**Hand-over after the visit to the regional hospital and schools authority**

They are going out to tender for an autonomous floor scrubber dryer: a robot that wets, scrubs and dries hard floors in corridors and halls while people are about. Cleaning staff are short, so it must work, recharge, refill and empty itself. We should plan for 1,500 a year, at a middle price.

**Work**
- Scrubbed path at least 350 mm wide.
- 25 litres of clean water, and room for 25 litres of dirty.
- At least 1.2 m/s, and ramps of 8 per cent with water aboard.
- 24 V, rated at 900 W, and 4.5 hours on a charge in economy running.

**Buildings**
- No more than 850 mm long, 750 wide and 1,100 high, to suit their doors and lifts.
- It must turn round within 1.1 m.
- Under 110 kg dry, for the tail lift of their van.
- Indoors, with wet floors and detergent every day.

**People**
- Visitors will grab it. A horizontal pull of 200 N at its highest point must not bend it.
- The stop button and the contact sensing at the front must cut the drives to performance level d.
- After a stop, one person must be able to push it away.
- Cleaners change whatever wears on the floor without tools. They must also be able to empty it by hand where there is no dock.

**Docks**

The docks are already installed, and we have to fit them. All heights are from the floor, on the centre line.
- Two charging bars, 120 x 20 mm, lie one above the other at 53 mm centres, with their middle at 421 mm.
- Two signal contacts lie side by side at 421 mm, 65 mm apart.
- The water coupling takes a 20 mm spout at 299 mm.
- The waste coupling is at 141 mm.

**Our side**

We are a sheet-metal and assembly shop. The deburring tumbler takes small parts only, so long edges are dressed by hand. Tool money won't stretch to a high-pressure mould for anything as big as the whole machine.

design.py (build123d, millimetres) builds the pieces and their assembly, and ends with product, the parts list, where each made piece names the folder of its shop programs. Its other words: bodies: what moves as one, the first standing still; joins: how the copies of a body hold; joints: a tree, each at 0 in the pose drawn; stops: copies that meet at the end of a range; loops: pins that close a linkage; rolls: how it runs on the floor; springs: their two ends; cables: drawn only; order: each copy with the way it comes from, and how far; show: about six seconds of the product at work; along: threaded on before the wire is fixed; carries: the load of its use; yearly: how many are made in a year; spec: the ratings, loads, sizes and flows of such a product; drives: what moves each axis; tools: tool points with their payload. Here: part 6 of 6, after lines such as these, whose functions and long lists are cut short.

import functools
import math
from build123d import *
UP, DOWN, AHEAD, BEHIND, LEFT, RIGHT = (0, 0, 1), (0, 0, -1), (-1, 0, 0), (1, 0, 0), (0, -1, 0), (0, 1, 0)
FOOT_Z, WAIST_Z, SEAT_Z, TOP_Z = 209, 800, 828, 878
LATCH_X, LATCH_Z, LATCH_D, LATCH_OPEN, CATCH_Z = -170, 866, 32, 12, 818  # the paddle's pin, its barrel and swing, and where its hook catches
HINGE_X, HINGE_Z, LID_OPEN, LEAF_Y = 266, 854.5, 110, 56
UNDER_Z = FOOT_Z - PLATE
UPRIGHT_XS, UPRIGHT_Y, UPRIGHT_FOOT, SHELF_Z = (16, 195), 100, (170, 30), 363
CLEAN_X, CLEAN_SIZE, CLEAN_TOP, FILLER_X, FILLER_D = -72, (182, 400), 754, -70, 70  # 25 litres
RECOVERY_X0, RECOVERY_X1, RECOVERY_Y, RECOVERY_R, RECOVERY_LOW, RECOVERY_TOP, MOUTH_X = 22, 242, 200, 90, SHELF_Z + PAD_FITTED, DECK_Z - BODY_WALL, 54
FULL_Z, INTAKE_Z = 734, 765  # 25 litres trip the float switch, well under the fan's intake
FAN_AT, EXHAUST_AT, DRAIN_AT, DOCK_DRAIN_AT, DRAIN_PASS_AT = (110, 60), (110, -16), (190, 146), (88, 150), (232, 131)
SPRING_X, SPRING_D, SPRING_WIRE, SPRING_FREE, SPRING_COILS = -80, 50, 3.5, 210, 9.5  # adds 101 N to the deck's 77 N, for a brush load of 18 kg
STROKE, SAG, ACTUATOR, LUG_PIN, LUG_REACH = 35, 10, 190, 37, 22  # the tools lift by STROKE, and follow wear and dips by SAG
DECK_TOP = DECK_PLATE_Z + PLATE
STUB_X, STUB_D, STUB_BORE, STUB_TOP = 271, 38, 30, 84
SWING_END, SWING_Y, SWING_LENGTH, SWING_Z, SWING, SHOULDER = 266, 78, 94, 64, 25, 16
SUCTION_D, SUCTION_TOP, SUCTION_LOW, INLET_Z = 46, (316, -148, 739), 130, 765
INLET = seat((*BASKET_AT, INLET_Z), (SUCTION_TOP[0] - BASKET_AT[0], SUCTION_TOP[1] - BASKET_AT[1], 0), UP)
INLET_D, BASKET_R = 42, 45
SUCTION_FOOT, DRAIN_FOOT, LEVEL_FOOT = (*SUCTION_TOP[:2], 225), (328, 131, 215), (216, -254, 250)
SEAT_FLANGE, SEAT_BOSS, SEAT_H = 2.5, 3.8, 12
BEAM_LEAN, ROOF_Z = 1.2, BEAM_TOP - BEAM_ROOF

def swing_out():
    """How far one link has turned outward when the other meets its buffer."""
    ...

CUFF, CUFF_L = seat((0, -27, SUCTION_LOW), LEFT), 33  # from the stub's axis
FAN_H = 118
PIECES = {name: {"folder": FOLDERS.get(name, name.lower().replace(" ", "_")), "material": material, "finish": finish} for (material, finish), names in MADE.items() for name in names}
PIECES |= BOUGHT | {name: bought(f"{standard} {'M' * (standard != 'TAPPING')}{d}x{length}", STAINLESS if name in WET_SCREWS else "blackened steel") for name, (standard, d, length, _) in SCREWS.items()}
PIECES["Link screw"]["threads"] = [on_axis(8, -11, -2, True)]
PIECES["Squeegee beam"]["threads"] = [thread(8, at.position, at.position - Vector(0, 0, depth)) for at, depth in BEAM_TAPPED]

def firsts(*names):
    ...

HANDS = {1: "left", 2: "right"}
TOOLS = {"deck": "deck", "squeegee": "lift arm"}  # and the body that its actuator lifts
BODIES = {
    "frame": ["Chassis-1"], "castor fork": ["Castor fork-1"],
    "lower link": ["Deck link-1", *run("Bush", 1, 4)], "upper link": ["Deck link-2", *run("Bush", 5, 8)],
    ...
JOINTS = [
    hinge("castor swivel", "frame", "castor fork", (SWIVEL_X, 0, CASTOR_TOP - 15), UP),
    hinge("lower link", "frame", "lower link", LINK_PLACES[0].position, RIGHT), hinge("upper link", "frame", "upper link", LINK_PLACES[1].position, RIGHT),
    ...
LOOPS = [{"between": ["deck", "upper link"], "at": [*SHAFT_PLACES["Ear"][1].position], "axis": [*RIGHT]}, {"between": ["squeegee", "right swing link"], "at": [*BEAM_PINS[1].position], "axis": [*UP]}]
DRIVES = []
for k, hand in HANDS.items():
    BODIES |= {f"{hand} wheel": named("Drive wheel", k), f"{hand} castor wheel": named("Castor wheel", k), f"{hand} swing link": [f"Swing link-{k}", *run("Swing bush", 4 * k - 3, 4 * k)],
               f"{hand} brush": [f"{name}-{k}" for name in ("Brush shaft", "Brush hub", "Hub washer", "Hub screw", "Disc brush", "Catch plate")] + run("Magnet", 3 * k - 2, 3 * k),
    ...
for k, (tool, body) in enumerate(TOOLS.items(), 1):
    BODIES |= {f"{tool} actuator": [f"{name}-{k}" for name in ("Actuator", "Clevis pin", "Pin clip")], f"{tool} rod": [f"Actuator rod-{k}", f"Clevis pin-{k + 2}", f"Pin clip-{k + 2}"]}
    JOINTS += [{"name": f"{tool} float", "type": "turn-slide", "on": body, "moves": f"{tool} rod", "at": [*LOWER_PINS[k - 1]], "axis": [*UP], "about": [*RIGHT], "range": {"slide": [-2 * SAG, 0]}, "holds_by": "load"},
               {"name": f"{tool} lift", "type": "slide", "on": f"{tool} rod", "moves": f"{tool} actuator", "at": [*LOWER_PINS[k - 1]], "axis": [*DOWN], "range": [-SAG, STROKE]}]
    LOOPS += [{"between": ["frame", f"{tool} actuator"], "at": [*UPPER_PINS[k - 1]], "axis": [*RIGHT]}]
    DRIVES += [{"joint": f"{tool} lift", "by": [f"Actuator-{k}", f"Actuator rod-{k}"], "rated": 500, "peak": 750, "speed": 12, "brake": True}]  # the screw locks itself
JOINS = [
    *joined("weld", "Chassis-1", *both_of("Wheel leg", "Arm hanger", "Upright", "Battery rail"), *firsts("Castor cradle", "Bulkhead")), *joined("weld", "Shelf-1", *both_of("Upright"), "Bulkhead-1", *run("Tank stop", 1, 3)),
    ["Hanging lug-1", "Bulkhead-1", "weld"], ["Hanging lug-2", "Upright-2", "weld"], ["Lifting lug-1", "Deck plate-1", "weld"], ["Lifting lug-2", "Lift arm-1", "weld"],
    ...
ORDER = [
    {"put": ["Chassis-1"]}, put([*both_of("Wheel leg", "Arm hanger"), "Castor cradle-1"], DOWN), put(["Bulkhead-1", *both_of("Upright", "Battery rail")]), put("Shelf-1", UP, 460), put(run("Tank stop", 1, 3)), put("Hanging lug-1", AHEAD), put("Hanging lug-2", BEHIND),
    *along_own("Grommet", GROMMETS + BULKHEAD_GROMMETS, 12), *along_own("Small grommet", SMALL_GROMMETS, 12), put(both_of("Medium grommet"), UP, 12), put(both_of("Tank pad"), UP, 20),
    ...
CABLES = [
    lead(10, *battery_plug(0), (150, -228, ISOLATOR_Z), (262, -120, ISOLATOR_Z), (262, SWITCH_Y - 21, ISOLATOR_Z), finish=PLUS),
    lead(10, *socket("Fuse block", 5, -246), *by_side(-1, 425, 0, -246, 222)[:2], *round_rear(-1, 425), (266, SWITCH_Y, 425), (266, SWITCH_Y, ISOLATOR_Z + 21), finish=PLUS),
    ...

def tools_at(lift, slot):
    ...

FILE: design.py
product = {
    "name": "CenoBots L3 autonomous scrubber dryer", "yearly": 1500, "pieces": PIECES, "bodies": BODIES, "joins": JOINS, "joints": JOINTS, "loops": LOOPS, "drives": DRIVES,
    "stops": [{"joint": "squeegee swing", "at": SWING, "between": firsts("Swing link", "Buffer")}, {"joint": "squeegee swing", "at": -swing_out(), "between": ["Swing link-2", "Buffer-2"]},
              {"joint": "lid", "at": 0, "between": firsts("Lid", "Tank seal")}, {"joint": "lid", "at": LID_OPEN, "between": firsts("Hinge leaf", "Hinge base")},
              *[{"joint": f"{tool} float.slide", "at": at, "between": [f"Clevis pin-{k + 2}", f"Lifting lug-{k}"]} for k, tool in enumerate(TOOLS, 1) for at in (-2 * SAG, 0)],
              *[{"joint": "latch", "at": at, "between": firsts("Lid grip", "Latch housing")} for at in (0, LATCH_OPEN)]],
    "springs": [{"copy": "Deck spring-1", "from": ["deck", [SPRING_X, 0, DECK_TOP + SEAT_FLANGE]], "to": ["frame", [SPRING_X, 0, UNDER_Z - SEAT_FLANGE]]}],
    "carries": [{"on": [tank], "newtons": 250} for tank in firsts("Clean tank", "Recovery tank")],
    "rolls": {"along": [*AHEAD], "wheels": [[f"{hand} {kind}", f"{tyre}-{k}"] for k, hand in HANDS.items() for kind, tyre in (("wheel", "Drive wheel"), ("castor wheel", "Castor wheel"))]},
    "tools": [{"on": "Clean tank-1", "at": [CLEAN_X, 0, (SHELF_Z + CLEAN_TOP) / 2], "payload_kg": 25}, {"on": "Recovery tank-1", "at": [(RECOVERY_X0 + RECOVERY_X1) / 2, 0, (RECOVERY_LOW + FULL_Z) / 2], "payload_kg": 25}],
    "cables": CABLES, "order": ORDER,
    "show": [tools_at(STROKE, 0), {"light": True, "move": {"roll": 200}, "seconds": 1}, tools_at(-SAG, -SAG),
             {"move": {"roll": 600, "left brush": 1080, "right brush": -1080, "squeegee swing": 20}, "seconds": 1.5, "steady": True},
             {"move": {"roll": 1000, "left brush": 2160, "right brush": -2160, "squeegee swing": 0}, "seconds": 1.5, "steady": True}, {"move": {"latch": LATCH_OPEN}, "seconds": 0.3}, {"move": {"lid": 80}, "seconds": 1}],
    "spec": {"size": [763, 678, 1000], "grams": 95000, "volts": 24, "watts": 900, "run_hours": 4.5,
             "flows": [{"of": "air", "bar": 0.1, "in": [STUB_X, 0, ROOF_Z - 8], "out": [STUB_X, CUFF.position.Y - CUFF_L + 3, SUCTION_LOW], "bore": 25},
                       {"of": "air", "bar": 0.1, "in": [*SUCTION_FOOT[:2], SUCTION_FOOT[2] + 10], "out": [*(INLET * Pos(0, 0, BASKET_R - 5)).position], "bore": 25},
                       {"of": "air", "bar": 0.1, "in": [*FAN_AT, INTAKE_Z + 10], "out": [*FAN_AT, FOOT_Z + FAN_H - 8], "bore": 25},
                       {"of": "air", "bar": 0.01, "in": [*EXHAUST_AT, FOOT_Z + 75], "out": [*EXHAUST_AT, UNDER_Z - 15], "bore": 25}]}}
